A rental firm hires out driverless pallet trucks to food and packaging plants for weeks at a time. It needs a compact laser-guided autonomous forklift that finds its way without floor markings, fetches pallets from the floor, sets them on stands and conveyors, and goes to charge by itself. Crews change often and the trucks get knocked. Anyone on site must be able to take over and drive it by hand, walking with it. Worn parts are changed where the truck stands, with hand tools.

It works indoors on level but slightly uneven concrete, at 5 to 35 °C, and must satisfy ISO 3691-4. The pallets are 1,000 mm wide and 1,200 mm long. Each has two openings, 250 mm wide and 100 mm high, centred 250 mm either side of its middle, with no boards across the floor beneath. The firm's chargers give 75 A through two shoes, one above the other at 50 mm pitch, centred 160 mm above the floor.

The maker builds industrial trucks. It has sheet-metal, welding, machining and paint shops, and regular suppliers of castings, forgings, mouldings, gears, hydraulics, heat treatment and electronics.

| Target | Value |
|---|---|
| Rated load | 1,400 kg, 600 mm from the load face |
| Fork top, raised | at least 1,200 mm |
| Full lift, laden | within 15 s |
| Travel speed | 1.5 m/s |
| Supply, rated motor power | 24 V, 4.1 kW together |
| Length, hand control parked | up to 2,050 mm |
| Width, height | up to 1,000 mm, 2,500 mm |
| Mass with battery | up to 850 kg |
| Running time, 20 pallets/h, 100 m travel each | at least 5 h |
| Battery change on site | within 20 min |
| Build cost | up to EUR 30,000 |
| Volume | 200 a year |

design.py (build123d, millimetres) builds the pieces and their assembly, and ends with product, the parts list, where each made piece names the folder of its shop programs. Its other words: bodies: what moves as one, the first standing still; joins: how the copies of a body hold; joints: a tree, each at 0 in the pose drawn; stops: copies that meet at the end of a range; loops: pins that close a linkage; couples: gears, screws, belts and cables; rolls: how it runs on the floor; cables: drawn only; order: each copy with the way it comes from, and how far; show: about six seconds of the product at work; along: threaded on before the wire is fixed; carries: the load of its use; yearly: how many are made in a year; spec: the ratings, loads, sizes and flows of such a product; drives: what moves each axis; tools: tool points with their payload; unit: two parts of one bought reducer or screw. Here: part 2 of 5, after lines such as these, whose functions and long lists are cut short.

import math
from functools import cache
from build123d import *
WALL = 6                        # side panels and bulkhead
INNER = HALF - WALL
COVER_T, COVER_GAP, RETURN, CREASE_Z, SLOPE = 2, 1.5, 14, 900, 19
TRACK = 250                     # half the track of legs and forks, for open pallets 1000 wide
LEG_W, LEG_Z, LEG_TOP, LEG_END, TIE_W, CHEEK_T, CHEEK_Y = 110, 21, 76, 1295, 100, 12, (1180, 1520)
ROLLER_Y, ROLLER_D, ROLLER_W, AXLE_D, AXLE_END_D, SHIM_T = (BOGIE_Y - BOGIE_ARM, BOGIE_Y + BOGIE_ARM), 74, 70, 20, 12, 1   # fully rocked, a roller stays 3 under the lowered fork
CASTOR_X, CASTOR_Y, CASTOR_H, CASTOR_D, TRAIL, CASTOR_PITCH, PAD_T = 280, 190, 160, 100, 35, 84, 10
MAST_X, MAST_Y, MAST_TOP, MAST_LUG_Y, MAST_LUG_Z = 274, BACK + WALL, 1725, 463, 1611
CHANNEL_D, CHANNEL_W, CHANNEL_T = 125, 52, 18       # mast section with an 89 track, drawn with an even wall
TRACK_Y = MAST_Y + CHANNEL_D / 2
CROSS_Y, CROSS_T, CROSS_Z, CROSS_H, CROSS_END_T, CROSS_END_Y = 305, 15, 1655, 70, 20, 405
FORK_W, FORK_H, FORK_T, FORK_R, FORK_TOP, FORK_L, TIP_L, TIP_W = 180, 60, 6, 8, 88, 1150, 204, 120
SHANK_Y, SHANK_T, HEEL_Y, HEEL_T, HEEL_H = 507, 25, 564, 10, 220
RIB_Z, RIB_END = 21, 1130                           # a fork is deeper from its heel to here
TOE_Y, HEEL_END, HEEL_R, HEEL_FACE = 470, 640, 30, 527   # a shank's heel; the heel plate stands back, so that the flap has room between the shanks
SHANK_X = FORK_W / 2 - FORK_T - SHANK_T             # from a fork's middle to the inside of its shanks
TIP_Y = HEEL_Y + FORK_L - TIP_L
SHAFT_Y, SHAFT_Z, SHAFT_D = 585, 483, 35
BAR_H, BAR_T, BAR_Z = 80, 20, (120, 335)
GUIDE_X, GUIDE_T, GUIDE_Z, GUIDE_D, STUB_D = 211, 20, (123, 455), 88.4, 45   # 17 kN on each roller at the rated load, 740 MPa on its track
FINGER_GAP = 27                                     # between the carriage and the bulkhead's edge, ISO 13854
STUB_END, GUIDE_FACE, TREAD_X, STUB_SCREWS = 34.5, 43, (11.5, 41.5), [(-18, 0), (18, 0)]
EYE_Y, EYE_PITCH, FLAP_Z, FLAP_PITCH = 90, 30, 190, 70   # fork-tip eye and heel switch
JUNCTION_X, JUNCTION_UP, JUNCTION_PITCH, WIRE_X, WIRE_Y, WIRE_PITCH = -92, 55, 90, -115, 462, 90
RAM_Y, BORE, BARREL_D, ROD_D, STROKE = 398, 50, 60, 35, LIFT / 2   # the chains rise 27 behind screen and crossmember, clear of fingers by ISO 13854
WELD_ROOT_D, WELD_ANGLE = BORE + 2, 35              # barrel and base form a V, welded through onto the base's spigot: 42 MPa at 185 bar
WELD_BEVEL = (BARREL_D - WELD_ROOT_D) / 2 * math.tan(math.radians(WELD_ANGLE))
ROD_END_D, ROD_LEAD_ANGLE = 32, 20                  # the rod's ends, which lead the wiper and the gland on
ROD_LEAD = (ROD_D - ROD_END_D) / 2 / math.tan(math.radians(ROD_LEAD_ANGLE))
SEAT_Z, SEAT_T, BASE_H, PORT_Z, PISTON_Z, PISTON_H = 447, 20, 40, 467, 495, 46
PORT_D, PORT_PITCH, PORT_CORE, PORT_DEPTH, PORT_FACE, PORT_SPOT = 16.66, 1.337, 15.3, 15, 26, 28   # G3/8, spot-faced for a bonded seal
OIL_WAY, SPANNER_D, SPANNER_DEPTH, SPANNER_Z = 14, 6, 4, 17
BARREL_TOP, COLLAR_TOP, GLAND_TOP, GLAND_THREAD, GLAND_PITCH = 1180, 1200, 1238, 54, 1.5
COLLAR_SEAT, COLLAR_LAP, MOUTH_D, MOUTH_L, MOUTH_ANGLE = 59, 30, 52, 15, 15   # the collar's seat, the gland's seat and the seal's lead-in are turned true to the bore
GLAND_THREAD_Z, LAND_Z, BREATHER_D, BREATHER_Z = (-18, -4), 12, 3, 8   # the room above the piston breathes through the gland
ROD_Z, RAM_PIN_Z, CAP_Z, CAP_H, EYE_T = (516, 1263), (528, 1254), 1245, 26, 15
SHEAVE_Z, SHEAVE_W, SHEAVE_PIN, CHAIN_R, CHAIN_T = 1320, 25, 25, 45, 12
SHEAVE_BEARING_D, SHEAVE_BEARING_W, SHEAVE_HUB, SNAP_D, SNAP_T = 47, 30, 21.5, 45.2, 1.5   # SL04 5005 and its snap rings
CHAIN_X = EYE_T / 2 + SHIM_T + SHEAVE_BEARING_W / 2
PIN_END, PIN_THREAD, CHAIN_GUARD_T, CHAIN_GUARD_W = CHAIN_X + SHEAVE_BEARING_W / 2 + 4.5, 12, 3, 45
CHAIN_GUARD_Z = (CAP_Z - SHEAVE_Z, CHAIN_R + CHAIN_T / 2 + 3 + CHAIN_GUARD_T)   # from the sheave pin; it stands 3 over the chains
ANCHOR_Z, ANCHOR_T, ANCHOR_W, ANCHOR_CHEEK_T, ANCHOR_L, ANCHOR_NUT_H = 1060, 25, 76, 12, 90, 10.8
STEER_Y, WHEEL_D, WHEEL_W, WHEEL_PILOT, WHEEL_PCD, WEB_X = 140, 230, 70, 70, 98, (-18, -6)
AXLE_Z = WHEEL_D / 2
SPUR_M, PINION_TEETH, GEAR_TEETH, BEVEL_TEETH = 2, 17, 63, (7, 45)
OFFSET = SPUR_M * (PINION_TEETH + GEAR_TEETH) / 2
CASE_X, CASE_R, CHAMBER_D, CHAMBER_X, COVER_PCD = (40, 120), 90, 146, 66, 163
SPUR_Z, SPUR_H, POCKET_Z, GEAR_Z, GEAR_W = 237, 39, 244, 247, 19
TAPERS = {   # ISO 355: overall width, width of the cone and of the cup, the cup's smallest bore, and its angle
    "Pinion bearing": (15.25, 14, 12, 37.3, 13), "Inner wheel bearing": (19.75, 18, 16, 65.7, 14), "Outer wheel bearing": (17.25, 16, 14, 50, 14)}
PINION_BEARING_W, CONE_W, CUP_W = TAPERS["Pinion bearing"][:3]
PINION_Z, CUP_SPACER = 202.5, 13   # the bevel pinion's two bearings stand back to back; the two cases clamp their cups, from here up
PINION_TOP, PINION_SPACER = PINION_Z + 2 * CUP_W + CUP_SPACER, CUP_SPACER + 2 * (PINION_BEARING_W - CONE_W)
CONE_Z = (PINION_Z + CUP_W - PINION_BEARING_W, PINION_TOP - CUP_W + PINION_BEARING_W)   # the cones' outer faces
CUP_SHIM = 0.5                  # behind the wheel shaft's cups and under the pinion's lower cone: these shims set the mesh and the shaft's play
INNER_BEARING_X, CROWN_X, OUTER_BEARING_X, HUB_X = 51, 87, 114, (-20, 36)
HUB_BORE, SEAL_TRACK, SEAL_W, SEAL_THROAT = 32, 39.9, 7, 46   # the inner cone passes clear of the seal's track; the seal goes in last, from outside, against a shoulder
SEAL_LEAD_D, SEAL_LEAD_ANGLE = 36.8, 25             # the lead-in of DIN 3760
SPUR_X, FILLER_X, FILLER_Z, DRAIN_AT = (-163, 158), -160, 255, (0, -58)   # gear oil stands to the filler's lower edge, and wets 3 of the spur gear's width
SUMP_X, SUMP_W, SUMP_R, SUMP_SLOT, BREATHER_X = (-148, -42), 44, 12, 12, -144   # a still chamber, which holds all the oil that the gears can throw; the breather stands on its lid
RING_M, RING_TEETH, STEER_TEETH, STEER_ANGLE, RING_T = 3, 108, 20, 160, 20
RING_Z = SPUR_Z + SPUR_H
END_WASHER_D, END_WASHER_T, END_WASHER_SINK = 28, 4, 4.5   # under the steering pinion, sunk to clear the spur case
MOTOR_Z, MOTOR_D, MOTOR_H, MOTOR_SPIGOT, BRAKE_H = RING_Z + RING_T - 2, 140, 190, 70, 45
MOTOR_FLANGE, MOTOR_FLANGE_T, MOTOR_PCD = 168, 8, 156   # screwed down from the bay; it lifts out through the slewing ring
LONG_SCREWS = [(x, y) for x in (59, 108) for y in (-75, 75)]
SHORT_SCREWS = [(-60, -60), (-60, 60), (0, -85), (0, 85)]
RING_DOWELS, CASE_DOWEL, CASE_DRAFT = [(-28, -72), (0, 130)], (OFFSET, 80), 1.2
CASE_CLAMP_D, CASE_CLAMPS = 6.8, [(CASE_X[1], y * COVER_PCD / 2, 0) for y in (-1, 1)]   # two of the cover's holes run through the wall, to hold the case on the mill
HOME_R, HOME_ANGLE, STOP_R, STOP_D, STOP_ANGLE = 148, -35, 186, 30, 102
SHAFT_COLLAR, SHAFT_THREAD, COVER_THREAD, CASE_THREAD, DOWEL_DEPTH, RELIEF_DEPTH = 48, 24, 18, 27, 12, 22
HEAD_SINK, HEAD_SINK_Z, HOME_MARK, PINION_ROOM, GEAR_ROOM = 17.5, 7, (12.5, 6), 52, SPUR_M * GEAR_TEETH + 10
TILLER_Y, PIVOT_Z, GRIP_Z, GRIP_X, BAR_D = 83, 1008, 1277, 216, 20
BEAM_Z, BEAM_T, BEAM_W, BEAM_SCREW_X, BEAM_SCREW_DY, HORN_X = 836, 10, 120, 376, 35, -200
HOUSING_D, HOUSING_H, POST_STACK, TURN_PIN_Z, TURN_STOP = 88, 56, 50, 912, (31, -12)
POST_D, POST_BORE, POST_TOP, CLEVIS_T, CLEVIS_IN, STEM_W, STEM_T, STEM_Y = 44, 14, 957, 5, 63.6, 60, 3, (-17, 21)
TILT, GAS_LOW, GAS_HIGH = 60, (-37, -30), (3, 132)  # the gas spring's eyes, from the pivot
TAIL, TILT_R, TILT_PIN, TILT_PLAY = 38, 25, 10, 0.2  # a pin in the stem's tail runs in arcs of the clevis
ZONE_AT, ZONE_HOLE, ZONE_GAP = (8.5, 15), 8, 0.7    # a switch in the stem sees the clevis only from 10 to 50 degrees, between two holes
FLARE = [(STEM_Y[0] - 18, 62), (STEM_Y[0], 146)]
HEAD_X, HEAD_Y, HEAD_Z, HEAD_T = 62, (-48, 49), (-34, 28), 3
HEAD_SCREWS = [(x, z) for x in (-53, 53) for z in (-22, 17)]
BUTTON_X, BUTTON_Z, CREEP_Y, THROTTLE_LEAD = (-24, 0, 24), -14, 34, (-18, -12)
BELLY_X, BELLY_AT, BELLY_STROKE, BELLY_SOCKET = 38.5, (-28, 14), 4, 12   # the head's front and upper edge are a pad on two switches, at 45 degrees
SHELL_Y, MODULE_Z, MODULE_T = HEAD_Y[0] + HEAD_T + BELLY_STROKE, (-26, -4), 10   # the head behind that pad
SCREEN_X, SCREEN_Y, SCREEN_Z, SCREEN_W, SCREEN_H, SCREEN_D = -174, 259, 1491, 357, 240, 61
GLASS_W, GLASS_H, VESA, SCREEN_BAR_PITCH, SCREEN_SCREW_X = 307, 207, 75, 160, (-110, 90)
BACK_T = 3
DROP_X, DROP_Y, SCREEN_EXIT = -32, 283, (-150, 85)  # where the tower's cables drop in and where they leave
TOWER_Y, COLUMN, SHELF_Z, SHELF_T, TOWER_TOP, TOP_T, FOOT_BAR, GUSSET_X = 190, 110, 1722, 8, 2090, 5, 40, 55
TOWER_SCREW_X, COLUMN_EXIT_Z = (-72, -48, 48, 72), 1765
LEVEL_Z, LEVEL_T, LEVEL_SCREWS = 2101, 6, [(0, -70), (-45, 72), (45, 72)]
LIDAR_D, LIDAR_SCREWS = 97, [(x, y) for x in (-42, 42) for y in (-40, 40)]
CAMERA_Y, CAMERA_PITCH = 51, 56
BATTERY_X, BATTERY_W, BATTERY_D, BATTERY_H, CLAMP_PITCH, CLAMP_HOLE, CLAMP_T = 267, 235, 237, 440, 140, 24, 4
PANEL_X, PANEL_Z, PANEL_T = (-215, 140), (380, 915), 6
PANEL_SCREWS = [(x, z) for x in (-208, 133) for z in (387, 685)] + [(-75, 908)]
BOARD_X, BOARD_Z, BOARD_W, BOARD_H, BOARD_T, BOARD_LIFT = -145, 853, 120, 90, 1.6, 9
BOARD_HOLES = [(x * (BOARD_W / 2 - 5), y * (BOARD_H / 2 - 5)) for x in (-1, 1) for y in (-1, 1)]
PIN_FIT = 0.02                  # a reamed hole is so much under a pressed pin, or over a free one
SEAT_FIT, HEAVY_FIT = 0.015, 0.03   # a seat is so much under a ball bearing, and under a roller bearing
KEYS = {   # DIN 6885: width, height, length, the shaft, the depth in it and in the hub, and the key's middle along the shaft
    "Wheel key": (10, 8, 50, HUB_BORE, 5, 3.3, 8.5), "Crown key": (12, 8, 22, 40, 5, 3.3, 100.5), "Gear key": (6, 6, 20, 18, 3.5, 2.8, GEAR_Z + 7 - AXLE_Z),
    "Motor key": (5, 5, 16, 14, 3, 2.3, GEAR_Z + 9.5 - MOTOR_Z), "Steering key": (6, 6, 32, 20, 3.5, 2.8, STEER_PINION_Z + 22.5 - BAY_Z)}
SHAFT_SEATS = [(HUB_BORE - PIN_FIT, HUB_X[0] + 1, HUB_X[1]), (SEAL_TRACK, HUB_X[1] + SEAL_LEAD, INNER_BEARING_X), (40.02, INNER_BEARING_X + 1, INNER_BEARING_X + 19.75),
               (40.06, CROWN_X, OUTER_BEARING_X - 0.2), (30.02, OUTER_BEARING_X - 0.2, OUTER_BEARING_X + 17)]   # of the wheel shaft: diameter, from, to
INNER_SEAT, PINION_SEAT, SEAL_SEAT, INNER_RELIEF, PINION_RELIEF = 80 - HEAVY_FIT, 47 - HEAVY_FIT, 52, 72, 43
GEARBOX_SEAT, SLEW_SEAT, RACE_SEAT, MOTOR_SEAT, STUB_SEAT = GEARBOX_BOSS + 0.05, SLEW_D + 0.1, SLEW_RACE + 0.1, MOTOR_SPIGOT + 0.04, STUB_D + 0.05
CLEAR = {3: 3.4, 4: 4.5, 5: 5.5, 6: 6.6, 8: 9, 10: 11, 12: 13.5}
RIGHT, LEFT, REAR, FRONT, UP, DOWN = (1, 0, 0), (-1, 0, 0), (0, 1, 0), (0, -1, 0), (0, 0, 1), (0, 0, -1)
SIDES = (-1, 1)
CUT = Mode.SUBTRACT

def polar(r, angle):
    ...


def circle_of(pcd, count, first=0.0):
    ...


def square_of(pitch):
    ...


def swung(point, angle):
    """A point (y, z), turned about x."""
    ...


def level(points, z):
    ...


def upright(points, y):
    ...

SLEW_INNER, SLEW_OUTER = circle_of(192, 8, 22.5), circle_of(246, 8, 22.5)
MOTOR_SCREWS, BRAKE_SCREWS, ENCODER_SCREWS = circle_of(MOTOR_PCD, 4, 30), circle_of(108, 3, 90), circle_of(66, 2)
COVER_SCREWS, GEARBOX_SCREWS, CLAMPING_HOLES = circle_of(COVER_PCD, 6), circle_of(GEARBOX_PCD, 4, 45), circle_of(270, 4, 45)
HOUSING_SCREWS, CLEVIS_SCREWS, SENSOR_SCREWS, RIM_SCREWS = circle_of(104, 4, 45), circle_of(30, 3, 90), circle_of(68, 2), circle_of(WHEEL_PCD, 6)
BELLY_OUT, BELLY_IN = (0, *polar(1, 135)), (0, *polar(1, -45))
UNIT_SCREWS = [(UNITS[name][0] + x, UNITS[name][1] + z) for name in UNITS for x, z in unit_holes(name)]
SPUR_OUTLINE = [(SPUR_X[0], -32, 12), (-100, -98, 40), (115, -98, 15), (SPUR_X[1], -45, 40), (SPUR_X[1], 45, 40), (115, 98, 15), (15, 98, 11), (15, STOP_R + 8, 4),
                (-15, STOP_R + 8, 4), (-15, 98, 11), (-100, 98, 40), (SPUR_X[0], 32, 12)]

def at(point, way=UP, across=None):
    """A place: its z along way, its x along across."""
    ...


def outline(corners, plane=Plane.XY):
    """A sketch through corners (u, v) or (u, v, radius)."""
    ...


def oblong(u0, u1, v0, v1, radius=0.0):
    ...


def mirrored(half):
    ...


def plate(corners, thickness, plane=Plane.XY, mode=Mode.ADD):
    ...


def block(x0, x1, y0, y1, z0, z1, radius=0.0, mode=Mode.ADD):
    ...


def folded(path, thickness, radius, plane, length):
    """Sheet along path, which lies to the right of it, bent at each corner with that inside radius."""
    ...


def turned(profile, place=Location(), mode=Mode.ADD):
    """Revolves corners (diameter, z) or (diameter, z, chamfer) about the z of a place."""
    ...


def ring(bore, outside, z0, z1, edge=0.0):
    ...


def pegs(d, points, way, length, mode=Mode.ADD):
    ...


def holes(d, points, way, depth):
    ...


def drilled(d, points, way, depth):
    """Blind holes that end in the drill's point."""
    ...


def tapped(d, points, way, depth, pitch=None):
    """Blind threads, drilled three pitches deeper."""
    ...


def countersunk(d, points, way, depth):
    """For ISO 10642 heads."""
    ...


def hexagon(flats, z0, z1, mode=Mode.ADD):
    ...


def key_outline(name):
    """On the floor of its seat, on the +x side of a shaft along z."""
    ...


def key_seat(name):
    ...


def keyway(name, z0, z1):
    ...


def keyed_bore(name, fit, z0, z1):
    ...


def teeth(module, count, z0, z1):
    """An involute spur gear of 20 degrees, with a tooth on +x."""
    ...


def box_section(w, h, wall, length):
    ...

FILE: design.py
# Carriage and forks: one weldment

@cache
def make_fork_blade():
    """The shanks' heels come up through its two notches, and its top runs on between them."""
    w, low = FORK_W / 2, FORK_TOP - FORK_H
    with BuildPart() as p:
        folded([(-w, RIB_Z), (-w, FORK_TOP), (w, FORK_TOP), (w, RIB_Z)], FORK_T, FORK_R, Plane.XZ.offset(-TIP_Y), TIP_Y - SHANK_Y)
        plate([(RIB_END, RIB_Z), (TIP_Y, RIB_Z), (TIP_Y, low), (RIB_END + 14, low, 10)], FORK_W, Plane.YZ.offset(-w), CUT)
        for s in SIDES:
            block(s * SHANK_X, s * w, SHANK_Y, HEEL_END, FORK_TOP - FORK_T - FORK_R - 4, FORK_TOP, mode=CUT)
            block(s * (SHANK_X - 10), s * SHANK_X, SHANK_Y, HEEL_FACE, FORK_TOP - FORK_T, FORK_TOP, mode=CUT)   # for the tip eye's lead, and to drain
    return p.part


@cache
def make_fork_tip():
    with BuildPart() as p:
        plate(mirrored([(FORK_W / 2, 0), (TIP_W / 2, TIP_L, 8)]), FORK_T)
        countersunk(4, [(s * EYE_PITCH / 2, EYE_Y, FORK_T) for s in SIDES], DOWN, FORK_T)
    return p.part


@cache
def make_tip_side():
    with BuildPart() as p:
        plate([(0, 0), (0, FORK_T - FORK_H), (TIP_L - 6, -5), (TIP_L - 6, 0)], FORK_T, Plane.YZ.offset(-FORK_T / 2))
    return p.part


@cache
def make_fork_shank():
    """The lower bar lies on its toe. At the rated load its heel radius bears about 140 MPa."""
    rib, back = FORK_TOP - FORK_T - FORK_R, HEEL_Y - 6
    with BuildPart() as p:
        plate([(TOE_Y, RIB_Z, 12), (RIB_END, RIB_Z), (RIB_END, RIB_Z + 20, 5), (RIB_END - 100, rib, 100), (HEEL_END - 4, rib, 5), (HEEL_END - 14, FORK_TOP, 5),
               (back, FORK_TOP, HEEL_R), (back, 335, 300), (SHAFT_Y + 39, SHAFT_Z - 8, 40), (SHAFT_Y + 33, SHAFT_Z + 32, 22), (SHANK_Y, SHAFT_Z + 34, 8),
               (SHANK_Y, BAR_Z[0]), (TOE_Y, BAR_Z[0], 5)], SHANK_T, Plane.YZ.offset(-SHANK_T / 2))
        holes(SHAFT_D + 0.4, [(-SHANK_T / 2, SHAFT_Y, SHAFT_Z)], RIGHT, SHANK_T)
    return p.part


@cache
def make_heel_plate():
    with BuildPart() as p:
        plate(oblong(-SHANK_X, SHANK_X, 0, HEEL_H), HEEL_T, Plane.XZ)
        holes(5, [(s * FLAP_PITCH / 2, 0, FLAP_Z) for s in SIDES], FRONT, HEEL_T)
        holes(12.5, [(0, 0, FLAP_Z)], FRONT, HEEL_T)
    return p.part


@cache
def make_fork_shaft():
    end = TRACK + FORK_W / 2 + 3
    with BuildPart() as p:
        pegs(SHAFT_D, [(-end, 0, 0)], RIGHT, 2 * end)
    return p.part


def carriage_bar():
    end = TRACK + SHANK_X + SHANK_T
    block(-end, end, 0, BAR_T, 0, BAR_H)


@cache
def make_lower_bar():
    with BuildPart() as p:
        carriage_bar()
    return p.part


@cache
def make_upper_bar():
    with BuildPart() as p:
        carriage_bar()
        holes(5, [(JUNCTION_X + s * JUNCTION_PITCH / 2, 0, JUNCTION_UP) for s in SIDES], REAR, BAR_T)
    return p.part


@cache
def make_guide_plate():
    front, back, low, top = MAST_Y + FINGER_GAP, SHANK_Y - BAR_T, LEG_TOP + 8, GUIDE_Z[1] + 36
    with BuildPart() as p:
        plate([(front, low, 20), (back, low), (back, BAR_Z[1] + BAR_H), (TRACK_Y + 30, top, 20), (front, top, 20)], GUIDE_T, Plane.YZ.offset(-GUIDE_T / 2))
        holes(STUB_SEAT, [(-GUIDE_T / 2, TRACK_Y, z) for z in GUIDE_Z], RIGHT, GUIDE_T)
    return p.part


@cache
def make_chain_block():
    """About the cylinder's axis, which it clears by an arc."""
    with BuildPart() as p:
        plate(mirrored([(40, 33, 4), (40, SHANK_Y - BAR_T - RAM_Y)]), ANCHOR_T)
        holes(73, [(0, 0, 0)], UP, ANCHOR_T)
        holes(12.5, [(s * CHAIN_X, CHAIN_R, 0) for s in SIDES], UP, ANCHOR_T)
    return p.part


# Lift cylinder

@cache
def make_barrel():
    top, seat, cone = BARREL_TOP - SEAT_Z - BASE_H, COLLAR_SEAT - 0.05, (MOUTH_D - BORE) / 2 / math.tan(math.radians(MOUTH_ANGLE))
    with BuildPart() as p:
        turned([(BORE, 0), (WELD_ROOT_D, 0), (BARREL_D, WELD_BEVEL), (BARREL_D, top - COLLAR_LAP - 1), (seat, top - COLLAR_LAP - 1), (seat, top, 0.5), (MOUTH_D, top, 0.5),
                (MOUTH_D, top - MOUTH_L), (BORE, top - MOUTH_L - cone)])
    return p.part


@cache
def make_cylinder_base():
    top, port = PISTON_Z - SEAT_Z, PORT_Z - SEAT_Z
    with BuildPart() as p:
        turned([(0, -18), (29.9, -18, 1), (29.9, 0), (BARREL_D, 0, 0.5), (BARREL_D, BASE_H - WELD_BEVEL), (WELD_ROOT_D, BASE_H), (BORE - 0.4, BASE_H), (BORE - 0.4, top, 1),
                (38, top), (38, top - 3), (0, top - 3)])
        drilled(OIL_WAY, [(0, 0, top)], DOWN, top - port + 6)
        holes(PORT_SPOT, [(0, -PORT_FACE, port)], FRONT, BARREL_D / 2 - PORT_FACE)
        holes(PORT_D, [(0, -PORT_FACE, port)], REAR, PORT_DEPTH)   # G3/8 oil port
        drilled(PORT_CORE, [(0, -PORT_FACE, port)], REAR, PORT_DEPTH + 7)
    return p.part


@cache
def make_barrel_collar():
    top = COLLAR_TOP - BARREL_TOP
    with BuildPart() as p:
        turned([(COLLAR_SEAT, -COLLAR_LAP, 0.5), (66, -COLLAR_LAP, 0.5), (66, top, 0.5), (GLAND_THREAD, top, 0.5), (GLAND_THREAD, 0), (COLLAR_SEAT, 0)])
    return p.part


@cache
def make_gland():
    """From the collar's top face. Its pilot centres it in the barrel's mouth, and its lower end stops the piston."""
    low, top, (start, end) = PISTON_Z + PISTON_H + STROKE - COLLAR_TOP, GLAND_TOP - COLLAR_TOP, GLAND_THREAD_Z
    pilot, land, relief = MOUTH_D - 0.06, ROD_D + 0.15, ROD_D + 2
    with BuildPart() as p:
        turned([(relief, low, 0.5), (pilot, low, 1), (pilot, start), (GLAND_THREAD, start + 1), (GLAND_THREAD, end), (51, end), (51, 0), (BARREL_D, 0), (BARREL_D, 5, 0.5),
                (54, 5), (54, top, 1.5), (45, top, 0.5), (45, top - 7), (land, top - 7, 0.5), (land, LAND_Z + 2), (relief, LAND_Z)])
        holes(BREATHER_D, [(GLAND_THREAD / 2, 0, BREATHER_Z)], LEFT, GLAND_THREAD / 2)
        for s in SIDES:
            drilled(SPANNER_D, [(0, s * GLAND_THREAD / 2, SPANNER_Z)], (0, -s, 0), SPANNER_DEPTH)   # for a pin spanner
    return p.part


@cache
def make_piston():
    floor, d = ROD_Z[0] - PISTON_Z, BORE - 0.6
    with BuildPart() as p:
        turned([(0, 0), (d, 0, 1), (d, 5), (42, 5), (42, 11.5), (d, 11.5), (d, 15), (45, 15), (45, 24.8), (d, 24.8), (d, PISTON_H, 1),
                (ROD_D + 0.05, PISTON_H, 0.7), (ROD_D + 0.05, floor), (0, floor)])
        holes(8 - PIN_FIT, [(0, -BORE / 2, RAM_PIN_Z[0] - PISTON_Z)], REAR, BORE)
    return p.part


@cache
def make_piston_rod():
    """The upper cross hole lies in a spigot, which the wiper's lip passes without touching."""
    neck, top = CAP_Z - ROD_Z[0], ROD_Z[1] - ROD_Z[0]
    with BuildPart() as p:
        turned([(0, 0), (ROD_END_D, 0), (ROD_D, ROD_LEAD), (ROD_D, neck - ROD_LEAD), (ROD_END_D, neck), (ROD_END_D, top, 1), (0, top)])
        holes(8 + PIN_FIT, [(0, -ROD_D / 2, z - ROD_Z[0]) for z in RAM_PIN_Z], REAR, ROD_D)
    return p.part


@cache
def make_ram_cap():
    floor = ROD_Z[1] - CAP_Z
    with BuildPart() as p:
        turned([(ROD_END_D + 0.05, 0, 0.7), (48, 0, 0.5), (48, CAP_H, 0.5), (0, CAP_H), (0, floor), (ROD_END_D + 0.05, floor)])
        holes(8 - PIN_FIT, [(0, -24, RAM_PIN_Z[1] - CAP_Z)], REAR, 48)
    return p.part


@cache
def make_ram_eye():
    low = CAP_Z + CAP_H - SHEAVE_Z
    with BuildPart() as p:
        plate([(-17, low), (17, low), (25, 25, 20), (-25, 25, 20)], EYE_T, Plane.YZ.offset(-EYE_T / 2))
        holes(SHEAVE_PIN - PIN_FIT, [(-EYE_T / 2, 0, 0)], RIGHT, EYE_T)
    return p.part


@cache
def make_sheave_pin():
    clip, d = CHAIN_X + SHEAVE_BEARING_W / 2, SHEAVE_PIN   # grooves for DIN 471 rings
    half = [(d, clip), (23.9, clip), (23.9, clip + 1.3), (d, clip + 1.3), (d, PIN_END, 1), (0, PIN_END)]
    with BuildPart() as p:
        turned([(a, -z, *c) for a, z, *c in reversed(half)] + half)
        for s in SIDES:
            tapped(6, [(0, 0, s * PIN_END)], (0, 0, -s), PIN_THREAD)
    return p.part


@cache
def make_sheave():
    """For a leaf chain 19.6 wide over its pins; its hub lies between the bearing's snap rings."""
    tread, flange, seat, w, hub = 2 * CHAIN_R - CHAIN_T, 2 * CHAIN_R, SHEAVE_BEARING_D - HEAVY_FIT, SHEAVE_W / 2, SHEAVE_HUB / 2
    half = [(tread, w - 2), (flange, w - 2), (flange, w, 0.4), (60, w), (56, hub), (seat, hub, 0.5)]
    with BuildPart() as p:
        turned([(a, -z, *c) for a, z, *c in reversed(half)] + half)
    return p.part


@cache
def make_chain_guard():
    """About the sheave pin; it keeps slack chains on their sheaves."""
    w, (low, top) = PIN_END + CHAIN_GUARD_T, CHAIN_GUARD_Z
    with BuildPart() as p:
        folded([(-w, low), (-w, top), (w, top), (w, low)], CHAIN_GUARD_T, CHAIN_GUARD_T, Plane.XZ.offset(-CHAIN_GUARD_W / 2), CHAIN_GUARD_W)
        holes(CLEAR[6], [(-w, 0, 0)], RIGHT, 2 * w)
    return p.part


# Steered drive

def bevel_casting(top):
    """The case's outside, drafted from its open face, with a pad round the seal."""
    back = CASE_X[0] + 9
    with BuildSketch(Plane.YZ.offset(CASE_X[1])) as section:
        Circle(CASE_R + 1)
        Polygon(*mirrored([(66, 0), (66, 72), (CASE_R, 84), (CASE_R, top)]), align=None)
        fillet(section.vertices().filter_by(lambda v: 40 < v.Y < 90), 5)
    with BuildPart() as p:
        extrude(section.sketch, CASE_X[1] - back, dir=LEFT, taper=CASE_DRAFT)
        extrude(outline(oblong(-56, 56, -48, 100, 14), Plane.YZ.offset(back)), back - CASE_X[0], dir=LEFT, taper=CASE_DRAFT)
        fillet(p.faces().filter_by(Axis.X).sort_by(Axis.X)[1].inner_wires()[0].edges(), 2.5)
    return p.part


@cache
def make_bevel_case():
    """Its origin lies on the wheel's axis and the steering axis."""
    x0, x1 = CASE_X
    top, cup = SPUR_Z - AXLE_Z, INNER_BEARING_X - CUP_SHIM
    with BuildPart() as p:
        add(bevel_casting(top + 4))
        split(bisect_by=Plane.XY.offset(top), keep=Keep.BOTTOM)
        turned([(0, x0), (SEAL_SEAT + 1.4, x0), (SEAL_SEAT, x0 + 0.7), (SEAL_SEAT, x0 + SEAL_W), (SEAL_THROAT, x0 + SEAL_W), (SEAL_THROAT, cup - 2), (INNER_RELIEF, cup - 2), (INNER_RELIEF, cup),
                (INNER_SEAT, cup), (INNER_SEAT, CHAMBER_X, 0.7), (CHAMBER_D, CHAMBER_X), (CHAMBER_D, x1 - 1), (CHAMBER_D + 2, x1), (0, x1)], at((0, 0, 0), RIGHT), CUT)
        seat = SPUR_Z - PINION_Z
        turned([(0, 0), (PINION_SEAT + 1, 0), (PINION_SEAT, 0.5), (PINION_SEAT, seat), (PINION_RELIEF, seat), (PINION_RELIEF, seat + RELIEF_DEPTH),
                (0, seat + RELIEF_DEPTH)], at((OFFSET, 0, top), DOWN), CUT)
        tapped(10, level(LONG_SCREWS, top), DOWN, CASE_THREAD)
        drilled(8 + PIN_FIT, [(*CASE_DOWEL, top)], DOWN, DOWEL_DEPTH)
        tapped(8, [(x1, y, z) for y, z in COVER_SCREWS], LEFT, COVER_THREAD)
        holes(CASE_CLAMP_D, CASE_CLAMPS, LEFT, x1 - x0)
    return p.part


@cache
def make_bevel_cover():
    """Along the wheel's axis, from the case's face."""
    seat, spigot = OUTER_BEARING_X + 17.25 + CUP_SHIM - CASE_X[1], CHAMBER_D - 0.06
    with BuildPart() as p:
        turned([(62 - HEAVY_FIT, -9, 0.7), (spigot, -9, 1), (spigot, -6), (141.4, -6), (141.4, -2), (spigot, -2), (spigot, 0), (2 * CASE_R, 0, 0.5), (2 * CASE_R, 10, 1),
                (96, 10), (80, 18), (0, 18), (0, seat + 2), (54, seat + 2), (54, seat), (62 - HEAVY_FIT, seat)])
        holes(CLEAR[8], level(COVER_SCREWS, 0), UP, 10)
        holes(12, [(*DRAIN_AT, -9)], UP, 19)
    return p.part


def gear_pocket():
    """The floor of the spur gears' room."""
    with BuildSketch(Plane.XY.offset(POCKET_Z - SPUR_Z)) as pocket:
        Circle(PINION_ROOM / 2)
        with Locations((OFFSET, 0)):
            Circle(GEAR_ROOM / 2)
        fillet(pocket.vertices().filter_by(lambda v: abs(v.Y) > 1), 15)
    return pocket.sketch


@cache
def make_spur_case():
    with BuildPart() as p:
        plate(SPUR_OUTLINE, SPUR_H)
        split(bisect_by=Plane.YZ.offset(FILLER_X))   # a milled flat for the filler's sealing ring
        extrude(gear_pocket(), SPUR_H, mode=CUT)
        block(*SUMP_X, -SUMP_W / 2, SUMP_W / 2, POCKET_Z - SPUR_Z, SPUR_H, SUMP_R, CUT)
        block(SUMP_X[1], 0, -SUMP_SLOT / 2, SUMP_SLOT / 2, POCKET_Z - SPUR_Z, SPUR_H, mode=CUT)
        holes(PINION_SEAT + 0.05, [(OFFSET, 0, 0)], UP, PINION_TOP - SPUR_Z)
        holes(PINION_RELIEF, [(OFFSET, 0, 0)], UP, SPUR_H)
        holes(CLEAR[10], level(LONG_SCREWS, 0), UP, SPUR_H)
        holes(8 - PIN_FIT, level(RING_DOWELS + [CASE_DOWEL], 0), UP, SPUR_H)
        tapped(10, level(SHORT_SCREWS, SPUR_H), DOWN, 22)
        holes(12, [(FILLER_X, 0, FILLER_Z - SPUR_Z)], RIGHT, SUMP_X[0] - FILLER_X)
    return p.part


@cache
def make_steering_gear():
    """Also the spur case's lid and the motor's seat."""
    with BuildPart() as p:
        teeth(RING_M, RING_TEETH, 0, RING_T)
        holes(RACE_SEAT, [(0, 0, MOTOR_Z - RING_Z)], UP, RING_T)
        holes(MOTOR_SEAT, [(0, 0, 0)], UP, RING_T)
        holes(CLEAR[10], level(LONG_SCREWS + SHORT_SCREWS, 0), UP, RING_T)
        holes(HEAD_SINK, level(LONG_SCREWS + SHORT_SCREWS, HEAD_SINK_Z), UP, RING_T)
        holes(8, level(SLEW_INNER + [(BREATHER_X, 0)], 0), UP, RING_T)
        holes(CLEAR[8], level(CLAMPING_HOLES, 0), UP, RING_T)
        holes(8 + PIN_FIT, level(RING_DOWELS, 0), UP, RING_T)
        tapped(6, level(MOTOR_SCREWS, MOTOR_Z - RING_Z), DOWN, 10)
        drilled(HOME_MARK[0], [(*polar(HOME_R, HOME_ANGLE), RING_T)], DOWN, HOME_MARK[1])   # the home switch's mark
    return p.part


@cache
def make_steering_pinion():
    with BuildPart() as p:
        teeth(RING_M, STEER_TEETH, 0, RING_T + 1)
        turned([(0, RING_T + 1), (46, RING_T + 1), (46, 40, 1), (0, 40)])
        holes(END_WASHER_D + 1, [(0, 0, 0)], UP, END_WASHER_SINK)
        keyed_bore("Steering key", PIN_FIT, END_WASHER_SINK, 40)
    return p.part


@cache
def make_motor_pinion():
    with BuildPart() as p:
        teeth(SPUR_M, PINION_TEETH, 0, GEAR_W + 2)
        keyed_bore("Motor key", -HEAVY_FIT, 0, GEAR_W + 2)
    return p.part

@cache
def make_spur_gear():
    low = CONE_Z[1] - GEAR_Z
    with BuildPart() as p:
        teeth(SPUR_M, GEAR_TEETH, 0, GEAR_W)
        turned([(0, low), (28, low, 0.5), (28, 0), (0, 0)])
        keyed_bore("Gear key", PIN_FIT, low, GEAR_W)
    return p.part


@cache
def make_pinion_spacer():
    """Between the cones; it is matched to its pair of bearings, and sets their preload."""
    with BuildPart() as p:
        ring(20.2, 27, 0, PINION_SPACER, 0.4)
    return p.part


@cache
def make_cup_spacer():
    with BuildPart() as p:
        ring(42, 46.8, 0, CUP_SPACER, 0.3)
    return p.part


@cache
def make_wheel_shaft():
    (hub, start, shoulder), (track, lead, run_out), (inner, seat, collar), (crown, _, step), (outer, _, end) = SHAFT_SEATS
    with BuildPart() as p:
        turned([(0, start), (hub, start, 1), (hub, shoulder), (SEAL_LEAD_D, shoulder), (track, lead), (track, run_out), (inner, seat), (inner, collar),
                (SHAFT_COLLAR, collar, 0.5), (SHAFT_COLLAR, CROWN_X, 0.5), (crown, CROWN_X), (crown, step, 0.7), (outer, step), (outer, end, 1), (0, end)])
        tapped(12, [(0, 0, start)], UP, SHAFT_THREAD)
        key_seat("Wheel key")
        key_seat("Crown key")
    return p.part


@cache
def make_wheel_hub():
    (x0, x1), face, pilot, flange, bore = HUB_X, WEB_X[1], WHEEL_PILOT - 0.1, WHEEL_PCD + 24, HUB_BORE + PIN_FIT
    with BuildPart() as p:
        turned([(bore, x0, 0.7), (pilot, x0, 1), (pilot, face), (flange, face, 1), (flange, face + 15, 1), (60, face + 15), (60, x1, 1), (bore, x1, 0.4)])
        keyway("Wheel key", x0, x1)
        holes(10, level(RIM_SCREWS, face), UP, 15)
    return p.part


@cache
def make_wheel_washer():
    with BuildPart() as p:
        ring(13, 52, 0, 8, 0.5)
    return p.part


# Tiller

@cache
def make_tiller_beam():
    with BuildPart() as p:
        block(-INNER + 7, INNER - 7, -BEAM_W / 2, BEAM_W / 2, 0, BEAM_T, 6)
        holes(38, [(0, 0, 0)], UP, BEAM_T)
        holes(CLEAR[8], [(x * BEAM_SCREW_X, y * BEAM_SCREW_DY, 0) for x in SIDES for y in SIDES], UP, BEAM_T)
        holes(6, level(HOUSING_SCREWS, 0), UP, BEAM_T)
        holes(4, level(SENSOR_SCREWS, 0), UP, BEAM_T)
        holes(8, [(HORN_X, 0, 0)], UP, BEAM_T)
    return p.part


@cache
def make_post_housing():
    """The bearings are shut in between its shoulder and the beam."""
    seat = 47 - SEAT_FIT
    with BuildPart() as p:
        turned([(seat, 0, 0.7), (BEAM_W, 0, 0.5), (BEAM_W, 8, 0.5), (HOUSING_D, 8), (HOUSING_D, HOUSING_H, 0.5), (41, HOUSING_H, 0.5), (41, POST_STACK), (seat, POST_STACK)])
        holes(CLEAR[6], level(HOUSING_SCREWS, 0), UP, 8)
        drilled(12 - PIN_FIT, [(s * TURN_STOP[0], TURN_STOP[1], HOUSING_H) for s in SIDES], DOWN, 18)
    return p.part


@cache
def make_post_spacer():
    with BuildPart() as p:
        ring(42, 46.8, 0, POST_STACK - 24.1, 0.3)
    return p.part


@cache
def make_tiller_post():
    """From the housing's underside; the tiller's cable runs through it."""
    top, low = POST_TOP - BEAM_Z - BEAM_T, -BEAM_T - 26
    with BuildPart() as p:
        turned([(POST_BORE, low, 0.5), (25, low, 1), (25, -1.3), (23.9, -1.3), (23.9, 0), (25, 0), (25, POST_STACK - 13), (25 + SEAT_FIT, POST_STACK - 12),
                (25 + SEAT_FIT, POST_STACK), (31, POST_STACK), (31, HOUSING_H + 1), (POST_D, HOUSING_H + 1, 0.5), (POST_D, top, 0.5), (POST_BORE, top, 0.5)])
        tapped(6, level(CLEVIS_SCREWS, top), DOWN, 14)
        holes(12 - PIN_FIT, [(0, POST_D / 2, TURN_PIN_Z - BEAM_Z - BEAM_T)], FRONT, POST_D / 2)
    return p.part


@cache
def make_clevis():
    """About the tiller's pivot."""
    w, low, play = CLEVIS_IN / 2 + CLEVIS_T, POST_TOP - PIVOT_Z, math.degrees(TILT_PLAY / TILT_R)
    with BuildPart() as p:
        folded([(w, 28), (w, low), (-w, low), (-w, 28)], CLEVIS_T, CLEVIS_T, Plane.XZ.offset(-40), 88)
        plate([(-48, -17), (-26, -17, 8), (-14, 28), (-48, 28)], 2 * w, Plane.YZ.offset(-w), CUT)
        with BuildSketch(Plane.YZ):
            SlotArc(Edge.make_circle(TILT_R, Plane.XY, play - 90, TILT - play - 90), TILT_PIN + 2 * TILT_PLAY)
        extrude(amount=w, both=True, mode=CUT)
        holes(12 - PIN_FIT, [(-w, 0, 0)], RIGHT, 2 * w)
        holes(8 - PIN_FIT, [(-w, *GAS_LOW)], RIGHT, 2 * w)
        holes(ZONE_HOLE, [(w, *swung(ZONE_AT, tilt)) for tilt in (0, TILT)], LEFT, CLEVIS_T)
        holes(POST_BORE, [(0, 0, low)], UP, CLEVIS_T)
        holes(CLEAR[6], level(CLEVIS_SCREWS, low), UP, CLEVIS_T)
    return p.part


@cache
def make_stem():
    w, (front, back), top = STEM_W / 2, STEM_Y, GRIP_Z - PIVOT_Z + 18
    (toe, toe_z), (_, heel_z) = FLARE
    with BuildPart() as p:
        folded([(-w, toe), (-w, back), (w, back), (w, toe)], STEM_T, STEM_T, Plane.XY.offset(-TAIL), top + TAIL)
        plate([(toe, -TAIL), (front + 5, -TAIL), (front, 5 - TAIL), (front, toe_z - 22), (toe, toe_z)], STEM_W, Plane.YZ.offset(-w), CUT)
        plate([(toe, toe_z), (front, heel_z), (front, top), (toe, top)], STEM_W, Plane.YZ.offset(-w), CUT)
        holes(16 - PIN_FIT, [(-w, 0, 0)], RIGHT, STEM_W)
        holes(TILT_PIN - PIN_FIT, [(-w, 0, -TILT_R)], RIGHT, STEM_W)
        holes(8 - PIN_FIT, [(-w, *GAS_HIGH)], RIGHT, STEM_W)
        holes(8, [(w, *ZONE_AT)], LEFT, STEM_T)
        holes(BAR_D + 0.2, [(-w, 0, GRIP_Z - PIVOT_Z)], RIGHT, STEM_W)
    return p.part


@cache
def make_stem_front():
    top = (STEM_Y[0], GRIP_Z - PIVOT_Z + HEAD_Z[0] + 10)
    with BuildPart() as p:
        folded([top, *FLARE[::-1]], COVER_T, COVER_T, Plane.YZ.offset(-STEM_W / 2), STEM_W)
    return p.part


@cache
def make_grip_bar():
    with BuildPart() as p:
        ring(BAR_D - 4, BAR_D, 8 - GRIP_X, GRIP_X - 8)
    return p.part


@cache
def make_pivot_bush():
    with BuildPart() as p:
        turned([(12.06, -1.3, 0.3), (22, -1.3), (22, 0), (16.02, 0), (16.02, 8, 0.5), (12.06, 8, 0.3)])
    return p.part


@cache
def make_eye_spacer():
    with BuildPart() as p:
        ring(8.2, 12, 0, 22.5, 0.3)
    return p.part


def belly_line(out):
    """How far z exceeds y on the 45 degree face that carries the belly switches, or so far outside it."""
    return BELLY_AT[1] - BELLY_AT[0] + out * math.sqrt(2)


def head_half(side):
    """The front (-1) or rear (1) half of the tiller head, about the grip bar."""
    y0, y1, (z0, z1), t = SHELL_Y, HEAD_Y[1], HEAD_Z, HEAD_T
    section = lambda wall, *r: [(y0 + wall, z0 + wall, *r), (y1 - wall, z0 + wall, *r), (y1 - wall, z1 - wall, *r),
                                (z1 - wall - belly_line(-wall), z1 - wall, *r), (y0 + wall, y0 + wall + belly_line(-wall), *r)]
    with BuildPart() as p:
        plate(section(0), 2 * HEAD_X, Plane.YZ.offset(-HEAD_X))
        outside = fillet(p.edges(), 7)
        plate(section(t, 4), 2 * (HEAD_X - t - 1), Plane.YZ.offset(t + 1 - HEAD_X), CUT)
        pegs(13, upright(HEAD_SCREWS, y0 + t / 2), REAR, y1 - y0 - t)
        add(outside, mode=Mode.INTERSECT)
        holes(BAR_D + 0.2, [(-HEAD_X, 0, 0)], RIGHT, 2 * HEAD_X)
        block(-STEM_W / 2 - 0.2, STEM_W / 2 + 0.2, STEM_Y[0] - 2.2, STEM_Y[1] + 0.2, z0, z0 + t, mode=CUT)
        split(bisect_by=Plane.XZ, keep=Keep.TOP if side < 0 else Keep.BOTTOM)
        if side < 0:
            holes(2.8, upright(HEAD_SCREWS, 0), FRONT, 16)
            holes(5, [(-HEAD_X, *THROTTLE_LEAD)], RIGHT, 2 * HEAD_X)
            holes(12.4, [(s * BELLY_X, *BELLY_AT) for s in SIDES], BELLY_IN, t)
        else:
            holes(4, upright(HEAD_SCREWS, 0), REAR, 4)
            holes(8, upright(HEAD_SCREWS, 4), REAR, y1)
            holes(16.4, [(x, y1, BUTTON_Z) for x in BUTTON_X], FRONT, t)
            holes(16.4, [(0, CREEP_Y, z1)], DOWN, t)
    return p.part


@cache
def make_head_front():
    return head_half(-1)


@cache
def make_head_rear():
    return head_half(1)


@cache
def make_belly_pad():
    """The foremost part of the head at every tilt, over its whole width; it bottoms on the head."""
    front, lip, (z0, z1), line = HEAD_Y[0], HEAD_Y[0] + HEAD_T, HEAD_Z, belly_line(BELLY_STROKE)
    seats = [(s * BELLY_X, *BELLY_AT) for s in SIDES]
    with BuildPart() as p:
        plate([(front, z0 + 1, 2), (lip, z0 + 1), (lip, lip + line), (z1 - HEAD_T - line, z1 - HEAD_T), (z1 - HEAD_T - line, z1, 1), (front, z1, 7)],
              2 * HEAD_X, Plane.YZ.offset(-HEAD_X))
        holes(17, seats, BELLY_OUT, BELLY_STROKE + 2.5)
        holes(8.2, seats, BELLY_OUT, BELLY_SOCKET)
    return p.part


# Screen

@cache
def make_screen_housing():
    """About the middle of its front face."""
    w, h, t = SCREEN_W / 2, SCREEN_H / 2, COVER_T
    with BuildPart() as p:
        folded([(w, SCREEN_D), (w, 0), (-w, 0), (-w, SCREEN_D)], t, t, Plane.XY.offset(2.5 * t - h), SCREEN_H - 5 * t)
        folded([(SCREEN_D, -h), (0, -h), (0, h), (SCREEN_D, h)], t, t, Plane.YZ.offset(2.5 * t - w), SCREEN_W - 5 * t)
        plate(oblong(-GLASS_W / 2 - 0.5, GLASS_W / 2 + 0.5, -GLASS_H / 2 - 0.5, GLASS_H / 2 + 0.5, 2), t, Plane.XZ.offset(-t), CUT)
        holes(4, [(x, SCREEN_D - 14, -h) for x in SCREEN_SCREW_X], UP, SCREEN_H)
        holes(22, [(DROP_X - SCREEN_X, DROP_Y - SCREEN_Y, h)], DOWN, t)
    return p.part


@cache
def make_screen_back():
    w, h = SCREEN_W / 2 - 3, SCREEN_H / 2 - COVER_T - 0.3
    with BuildPart() as p:
        folded([(-21, h), (0, h), (0, -h), (-21, -h)], BACK_T, BACK_T, Plane.YZ.offset(-w), 2 * w)
        holes(3, [(x, -14, -h) for x in SCREEN_SCREW_X], UP, 2 * h)
        holes(CLEAR[4], upright(square_of(VESA), 0), FRONT, 3)   # VESA 75
        holes(CLEAR[8], [(CHANNEL_W / 2 - MAST_X - SCREEN_X, 0, s * SCREEN_BAR_PITCH / 2) for s in SIDES], FRONT, 3)
        holes(28, upright([SCREEN_EXIT], 0), FRONT, 3)
    return p.part


# Lidar tower, about its axis

@cache
def make_tower_shelf():
    with BuildPart() as p:
        block(-100, 100, -COLUMN / 2 - 7, CROSS_Y - FOOT_BAR + 8 - TOWER_Y, 0, SHELF_T, 4)
        holes(12.5, [(0, 0, 0)], UP, SHELF_T)   # drain
    return p.part


@cache
def make_tower_bar():
    with BuildPart() as p:
        block(-86, 86, -FOOT_BAR, 0, -FOOT_BAR, 0)
        tapped(8, [(x, 0, -FOOT_BAR / 2) for x in TOWER_SCREW_X], FRONT, 18)
        holes(18, [(DROP_X, DROP_Y - CROSS_Y, 0)], DOWN, FOOT_BAR)
    return p.part


@cache
def make_tower_gusset():
    with BuildPart() as p:
        plate([(0, 0), (-68, 0), (-68, -4), (-4, -33), (0, -33)], WALL, Plane.YZ.offset(-WALL / 2))
    return p.part


@cache
def make_tower_column():
    high = TOWER_TOP - SHELF_Z - SHELF_T
    with BuildPart() as p:
        box_section(COLUMN, COLUMN, 3, high)
        holes(24, [(DROP_X, COLUMN / 2, COLUMN_EXIT_Z - SHELF_Z - SHELF_T)], FRONT, 3)
        holes(16, [(20, -COLUMN / 2, high - 22)], REAR, 3)
    return p.part


@cache
def make_tower_top():
    with BuildPart() as p:
        plate(mirrored([(41, CAMERA_Y - 25 - TOWER_Y, 3), (41, -62, 5), (62, -62, 4), (62, 113, 4)]), TOP_T)
        holes(40, [(0, 0, 0)], UP, TOP_T)
        holes(CLEAR[6], level(LEVEL_SCREWS, 0), UP, TOP_T)
        countersunk(5, [(s * CAMERA_PITCH / 2, CAMERA_Y - TOWER_Y, TOP_T) for s in SIDES], DOWN, TOP_T)
    return p.part


@cache
def make_levelling_plate():
    with BuildPart() as p:
        plate(mirrored([(12, -81, 6), (20, -58, 6), (60, -58, 4), (60, 82, 8)]), LEVEL_T)
        holes(30, [(0, 0, 0)], UP, LEVEL_T)
        holes(6, level(LEVEL_SCREWS, 0), UP, LEVEL_T)
        countersunk(5, level(LIDAR_SCREWS, 0), UP, LEVEL_T)
    return p.part


# Equipment bay

@cache
def make_battery_clamp():
    with BuildPart() as p:
        folded([(0, 38), (0, 0), (-38, 0)], CLAMP_T, CLAMP_T, Plane.YZ.offset(-90), 180)
        holes(7.5, [(s * CLAMP_PITCH / 2, -CLAMP_HOLE, 0) for s in SIDES], UP, CLAMP_T)
        holes(7.5, [(s * CLAMP_PITCH / 2, 0, CLAMP_HOLE) for s in SIDES], FRONT, CLAMP_T)
    return p.part


@cache
def make_electronics_plate():
    with BuildPart() as p:
        plate(oblong(PANEL_X[0] - 4, PANEL_X[1] + 4, PANEL_Z[0] - 4, PANEL_Z[1] + 4, 6), PANEL_T, Plane.XZ)
        holes(44, [(0, 0, PORT_Z)], FRONT, PANEL_T)
        holes(CLEAR[6], upright(PANEL_SCREWS, 0), FRONT, PANEL_T)
        holes(4, upright(UNIT_SCREWS, 0), FRONT, PANEL_T)
        holes(3, [(BOARD_X + x, 0, BOARD_Z + z) for x, z in BOARD_HOLES], FRONT, PANEL_T)
    return p.part


@cache
def make_output_board():
    with BuildPart() as p:
        block(-BOARD_W / 2, BOARD_W / 2, -BOARD_H / 2, BOARD_H / 2, 0, BOARD_T)
        holes(3.2, level(BOARD_HOLES, 0), UP, BOARD_T)
    return p.part


# Standard parts. Screws and nuts go in with medium thread locker, dowels with retaining compound, the gear cases' flat joints with flange sealant.

SCREWS = {
    "End screw": ("ISO4762", 10, 40), "Axle screw": ("ISO4026", 6, 10), "Castor screw": ("ISO4762", 8, 16), "Deck screw": ("ISO7380", 6, 12),
    "Skirt screw": ("ISO10642", 10, 40), "Scanner screw": ("ISO4762", 5, 12), "Block screw": ("ISO4762", 6, 20), "Contact screw": ("ISO10642", 8, 55),
    "Bumper screw": ("ISO4762", 8, 25), "Eye screw": ("ISO10642", 4, 12), "Flap screw": ("ISO4762", 5, 12), "Junction screw": ("ISO4762", 5, 12),
    "Wire screw": ("ISO4762", 6, 12), "Seat screw": ("ISO4026", 8, 25), "Cover screw": ("ISO4762", 8, 25), "Case screw": ("ISO4762", 10, 70),
    "Lid screw": ("ISO4762", 10, 25), "Motor screw": ("ISO4762", 6, 16), "Brake screw": ("ISO4762", 6, 55), "Encoder screw": ("ISO4762", 4, 10),
    "Race screw": ("ISO4762", 8, 50), "Slew screw": ("ISO4762", 10, 45), "Gearbox screw": ("ISO4762", 8, 25), "Pinion screw": ("ISO10642", 6, 16),
    "Wheel screw": ("ISO4762", 12, 25), "Beam screw": ("ISO4762", 8, 20), "Housing screw": ("ISO4762", 6, 16), "Sensor screw": ("ISO4762", 4, 10),
    "Clevis screw": ("ISO4762", 6, 16), "Head screw": ("TAPPING", 3.5, 16), "Disconnect screw": ("ISO7380", 5, 10), "Screen screw": ("ISO7380", 3, 6),
    "Panel screw": ("ISO4762", 4, 10), "Back screw": ("ISO4762", 8, 16), "Tower screw": ("ISO10642", 8, 30), "Levelling screw": ("ISO4762", 6, 20),
    "Lidar screw": ("ISO10642", 5, 12), "Camera screw": ("ISO10642", 5, 12), "Clamp screw": ("ISO4762", 6, 10), "Pump screw": ("ISO4762", 10, 20),
    "Plate screw": ("ISO4762", 6, 12), "Unit screw": ("ISO4762", 4, 10), "Board screw": ("ISO4762", 3, 16), "Throttle screw": ("ISO4026", 4, 10),
    "Flange screw": ("ISO4762", 6, 20), "Rim screw": ("ISO4762", 10, 25), "Rocker screw": ("ISO4026", 6, 25), "Loop screw": ("ISO10642", 5, 12),
    "Guide screw": ("ISO10642", 5, 16), "Guard screw": ("ISO7380", 6, 12), "Bearer screw": ("ISO4762", 12, 50), "Strap screw": ("ISO4762", 5, 16),
    "Edge screw": ("ISO7380", 5, 12)}
DOWELS = {"Cover pin": (8, 20), "Case dowel": (8, 20), "Ram pin": (8, 45), "Turn pin": (12, 32), "Pivot pin": (12, 75), "Tilt pin": (TILT_PIN, 75),
          "Lower eye pin": (8, 75), "Upper eye pin": (8, 60)}
BEARINGS = {"Roller bearing": ("BEARING 6204", 20, 47, 14), "Post bearing": ("BEARING 6005", 25, 47, 12),
            "Pinion bearing": ("tapered roller bearing 30204", 20, 47, PINION_BEARING_W),
            "Inner wheel bearing": ("tapered roller bearing 30208", 40, 80, 19.75), "Outer wheel bearing": ("tapered roller bearing 30206", 30, 62, 17.25),
            "Sheave bearing": ("sealed and greased sheave bearing SL04 5005-PP", SHEAVE_PIN, SHEAVE_BEARING_D, SHEAVE_BEARING_W)}


@cache
def make_screw(name):
    kind, d, length = SCREWS[name]
    flats = {3: 2.5, 3.5: 2.5, 4: 3, 5: 4, 6: 5, 8: 6, 10: 8, 12: 10}[d]
    shank = [(0, -length), (d, -length, 0.1 * d)]
    with BuildPart() as p:
        if kind == "ISO4762":
            head = {3: 5.5, 4: 7, 5: 8.5, 6: 10, 8: 13, 10: 16, 12: 18}[d]
            turned(shank + [(d, 0), (head, 0), (head, d, 0.08 * d), (0, d)])
            hexagon(flats, 0.45 * d, d, CUT)
        elif kind == "ISO10642":
            turned(shank + [(d, -0.62 * d), (2.24 * d, 0), (0, 0)])
            hexagon(0.62 * d, -0.4 * d, 0, CUT)
        elif kind == "ISO4026":
            turned(shank + [(d, 0), (0, 0)])
            hexagon(d / 2, -0.6 * d, 0, CUT)
        else:
            head, high = (1.9 * d if d < 6 else 1.75 * d), (0.55 if kind == "ISO7380" else 0.83) * d
            turned(shank + [(d, 0), (head, 0), (head, 0.2 * high), (0.85 * head, 0.6 * high), (0.5 * head, high), (0, high)])
            hexagon(0.6 * d, 0.3 * high, high, CUT)
    return p.part


@cache
def make_dowel(name):
    d, length = DOWELS[name]
    with BuildPart() as p:
        turned([(0, 0), (d, 0, d / 10), (d, length, d / 10), (0, length)])
    return p.part


@cache
def make_key(name):
    """About its shaft's origin."""
    with BuildPart() as p:
        extrude(key_outline(name), KEYS[name][1])
    return p.part


@cache
def make_nut(d, flats, height):
    with BuildPart() as p:
        hexagon(flats, 0, height)
        holes(d, [(0, 0, 0)], UP, height)
    return p.part


@cache
def make_bearing_ring(name, outer):
    label, bore, outside, width = BEARINGS[name]
    race = bore + (0.32 if label.startswith("BEARING") else 0.48) * (outside - bore)
    with BuildPart() as p:
        ring(*((race + 0.6, outside) if outer else (bore, race)), 0, width, 0.3 * outer)
        if outer and name == "Sheave bearing":
            for z in ((width - SHEAVE_HUB) / 2 - SNAP_T, (width + SHEAVE_HUB) / 2):
                turned(oblong(SNAP_D, outside, z, z + SNAP_T), mode=CUT)
    return p.part


@cache
def make_taper_ring(name, outer):
    """The cup, or the cone with its rollers; the cone's back face lies on z = 0, the cup's at the overall width."""
    (_, bore, outside, _), (width, cone, cup, smallest, angle) = BEARINGS[name], TAPERS[name]
    race = lambda z: smallest + 2 * (width - z) * math.tan(math.radians(angle))
    mouth = width - cup
    with BuildPart() as p:
        if outer:
            turned([(race(mouth), mouth), (outside, mouth, 0.3), (outside, width, 0.3), (smallest, width)])
        else:
            turned([(bore, 0), (race(mouth) - 0.6, 0, 2), (race(mouth) - 0.6, mouth), (race(cone) - 0.6, cone), (bore, cone)])
    return p.part


@cache
def make_ring(bore, outside, height):
    """Seals, shims, spacers and springs that are plain rings."""
    with BuildPart() as p:
        ring(bore, outside, 0, height)
    return p.part


@cache
def make_circlip(bore=23.9, outside=31, thickness=1.2, gap=4):
    with BuildPart() as p:
        ring(bore, outside, 0, thickness)
        block(0, outside, -gap / 2, gap / 2, 0, thickness, mode=CUT)
    return p.part


@cache
def make_gear_nut():
    with BuildPart() as p:
        ring(15, 25, 0, 7.6)
        holes(4, level(circle_of(25, 4), 0), UP, 5)
    return p.part


@cache
def make_cable_bush(hole, length):
    with BuildPart() as p:
        turned([(hole - 4, -length, 0.5), (1.03 * hole, -length, 0.5), (1.03 * hole, 0), (hole + 4, 0), (hole + 4, 1.5), (hole - 4, 1.5, 0.8)])
    return p.part


@cache
def make_guide_ring():
    with BuildPart() as p:
        ring(45, BORE - 0.3, 0, 9.7)
        block(0, BORE, -1, 1, 0, 9.7, mode=CUT)
    return p.part


@cache
def make_o_ring(bore, cord):
    with BuildPart() as p:
        Torus((bore + cord) / 2, cord / 2)
    return p.part


@cache
def make_grommet(hole, wall):
    lip = hole + (4 if hole > 20 else 2.5)
    with BuildPart() as p:
        turned([(hole - 8, -3), (lip, -3, 1), (lip, 0), (hole, 0), (hole, wall), (lip, wall), (lip, wall + 3, 1), (hole - 8, wall + 3)])
    return p.part


@cache
def make_oil_plug():
    with BuildPart() as p:
        turned([(0, -12), (12, -12, 1), (12, 0), (17, 0), (17, 3, 0.5), (0, 3)])
        hexagon(6, -4, 3, CUT)
    return p.part


@cache
def make_breather():
    with BuildPart() as p:
        turned([(3, -8), (8, -8, 0.7), (8, 21), (11, 21), (11, 30, 2), (0, 30), (0, 26), (3, 26)])
        hexagon(10, 0, 4)
        holes(3, [(0, 0, 0)], UP, 4)
    return p.part


@cache
def make_end_washer():
    with BuildPart() as p:
        pegs(END_WASHER_D, [(0, 0, 0)], UP, END_WASHER_T)
        countersunk(6, [(0, 0, 0)], UP, END_WASHER_T)
    return p.part


# Bought units: wheels

@cache
def make_load_roller():
    w, seat = ROLLER_W / 2, 47 - SEAT_FIT
    with BuildPart() as p:
        turned([(seat, -w), (ROLLER_D, -w, 3), (ROLLER_D, w, 3), (seat, w), (seat, w - 14), (41, w - 14), (41, 14 - w), (seat, 14 - w)])
    return p.part


@cache
def make_drive_tyre():
    w, (x0, x1), rim = WHEEL_W / 2, WEB_X, WHEEL_D - 60
    with BuildPart() as p:
        turned([(WHEEL_PILOT, x0), (rim, x0, 4), (rim, -w), (WHEEL_D, -w, 6), (WHEEL_D, w, 6), (rim, w), (rim, x1, 4), (WHEEL_PILOT, x1, 1)])
        holes(CLEAR[10], level(RIM_SCREWS, x0), UP, x1 - x0)
    return p.part


@cache
def make_castor_plate():
    with BuildPart() as p:
        block(-52, 52, -52, 52, -6, 0, 8)
        holes(CLEAR[8], level(square_of(CASTOR_PITCH), 0), DOWN, 6)
        turned([(0, -6), (30, -6), (30, -22.1), (40, -22.1), (40, -26), (0, -26)])
    return p.part


@cache
def make_castor_fork():
    """With its swing arms and two springs, which leave the drive wheel its load on an uneven floor."""
    axle = CASTOR_D / 2 - CASTOR_H
    with BuildPart() as p:
        block(-49, 49, -34, 28, -25, -21, 8)
        holes(42, [(0, 0, -25)], UP, 4)
        ring(30.1, 78, -22, -6.1, 1)
        for s in SIDES:
            plate([(-32, -23), (-42, axle, 10), (-16, axle, 10), (2, -23)], 4, Plane.YZ.offset(s * 31.5 - 2))
            plate([(-40, axle, 10), (TRAIL + 14, axle - 14, 10), (TRAIL + 14, axle + 14, 10), (-40, axle + 24, 10)], 4, Plane.YZ.offset(s * 27.5 - 2))
            block(s * 28, s * 49, 7, 27, axle + 8, axle + 12, 3)
            pegs(18, [(s * 39.5, 17, axle + 12)], UP, -25 - axle - 12)
        pegs(15, [(-33, TRAIL, axle)], RIGHT, 66)
        pegs(12, [(-36, -28, axle + 12)], RIGHT, 72)
    return p.part


@cache
def make_castor_wheel():
    with BuildPart() as p:
        turned([(15.1, -25.3), (30, -25.3), (30, -21), (74, -21), (76, -25), (CASTOR_D, -25, 4), (CASTOR_D, 25, 4), (76, 25), (74, 21), (30, 21), (30, 25.3), (15.1, 25.3)])
    return p.part


@cache
def make_guide_stub():
    """Of a combined bearing 4.458, from the guide plate's face; the bearing is taken off it for welding."""
    with BuildPart() as p:
        turned([(0, -13), (STUB_D, -13, 1), (STUB_D, 0), (63, 0), (63, TREAD_X[0] - 0.1), (50, TREAD_X[0] - 0.1), (50, STUB_END, 1), (0, STUB_END)])
        holes(5, level(STUB_SCREWS, STUB_END), DOWN, 12)
    return p.part


@cache
def make_guide_head():
    """Inner ring and cap; the hump is the side-thrust roller."""
    web, start, end = MAST_X - CHANNEL_T - GUIDE_X, TREAD_X[0] - 0.1, TREAD_X[1] + 0.1
    with BuildPart() as p:
        turned([(50.02, start), (59, start), (59, end), (63, end), (63, GUIDE_FACE), (0, GUIDE_FACE), (0, STUB_END), (50.02, STUB_END)])
        pegs(10, [(-7, 0, web - 5.2)], RIGHT, 14)
        countersunk(5, level(STUB_SCREWS, GUIDE_FACE), DOWN, GUIDE_FACE - STUB_END)
    return p.part


@cache
def make_guide_roller():
    with BuildPart() as p:
        turned([(59.1, TREAD_X[0]), (GUIDE_D, TREAD_X[0], 2), (GUIDE_D, TREAD_X[1], 2), (59.1, TREAD_X[1])])
    return p.part


# Bought units: drive

@cache
def make_traction_stator():
    with BuildPart() as p:
        turned([(25.1, -4), (MOTOR_SPIGOT, -4, 0.7), (MOTOR_SPIGOT, 0), (MOTOR_FLANGE, 0, 1), (MOTOR_FLANGE, MOTOR_FLANGE_T, 0.5),
                (MOTOR_D, MOTOR_FLANGE_T), (MOTOR_D, 24), (MOTOR_D - 6, 24), (MOTOR_D - 6, MOTOR_H - 24),
                (MOTOR_D, MOTOR_H - 24), (MOTOR_D, MOTOR_H, 2), (25.1, MOTOR_H), (25.1, MOTOR_H - 22), (80.6, MOTOR_H - 22), (80.6, 22), (25.1, 22)])
        block(-32, 32, -79, -60, MOTOR_H - 45, MOTOR_H, 4)
        pegs(8, [(x, -73, MOTOR_H) for x in (-22, 0, 22)], UP, 10)
        holes(CLEAR[6], level(MOTOR_SCREWS, 0), UP, MOTOR_FLANGE_T)
        holes(6, level(BRAKE_SCREWS, MOTOR_H), DOWN, 14)
    return p.part


@cache
def make_traction_rotor():
    low, top = GEAR_Z - 1 - MOTOR_Z, MOTOR_H + BRAKE_H
    with BuildPart() as p:
        turned([(0, low), (14, low, 0.7), (14, low + GEAR_W + 2), (25, low + GEAR_W + 2), (25, 22.1), (80, 22.1), (80, MOTOR_H - 22.1), (25, MOTOR_H - 22.1),
                (25, MOTOR_H + 2), (15, MOTOR_H + 2), (15, top), (10, top), (10, top + 20, 0.5), (0, top + 20)])
        key_seat("Motor key")
    return p.part


@cache
def make_brake():
    with BuildPart() as p:
        turned([(94, 0), (126, 0), (126, BRAKE_H, 1.5), (20, BRAKE_H), (20, 18), (94, 18)])
        holes(CLEAR[6], level(BRAKE_SCREWS, 0), UP, BRAKE_H)
        holes(4, level(ENCODER_SCREWS, BRAKE_H), DOWN, 10)
    return p.part
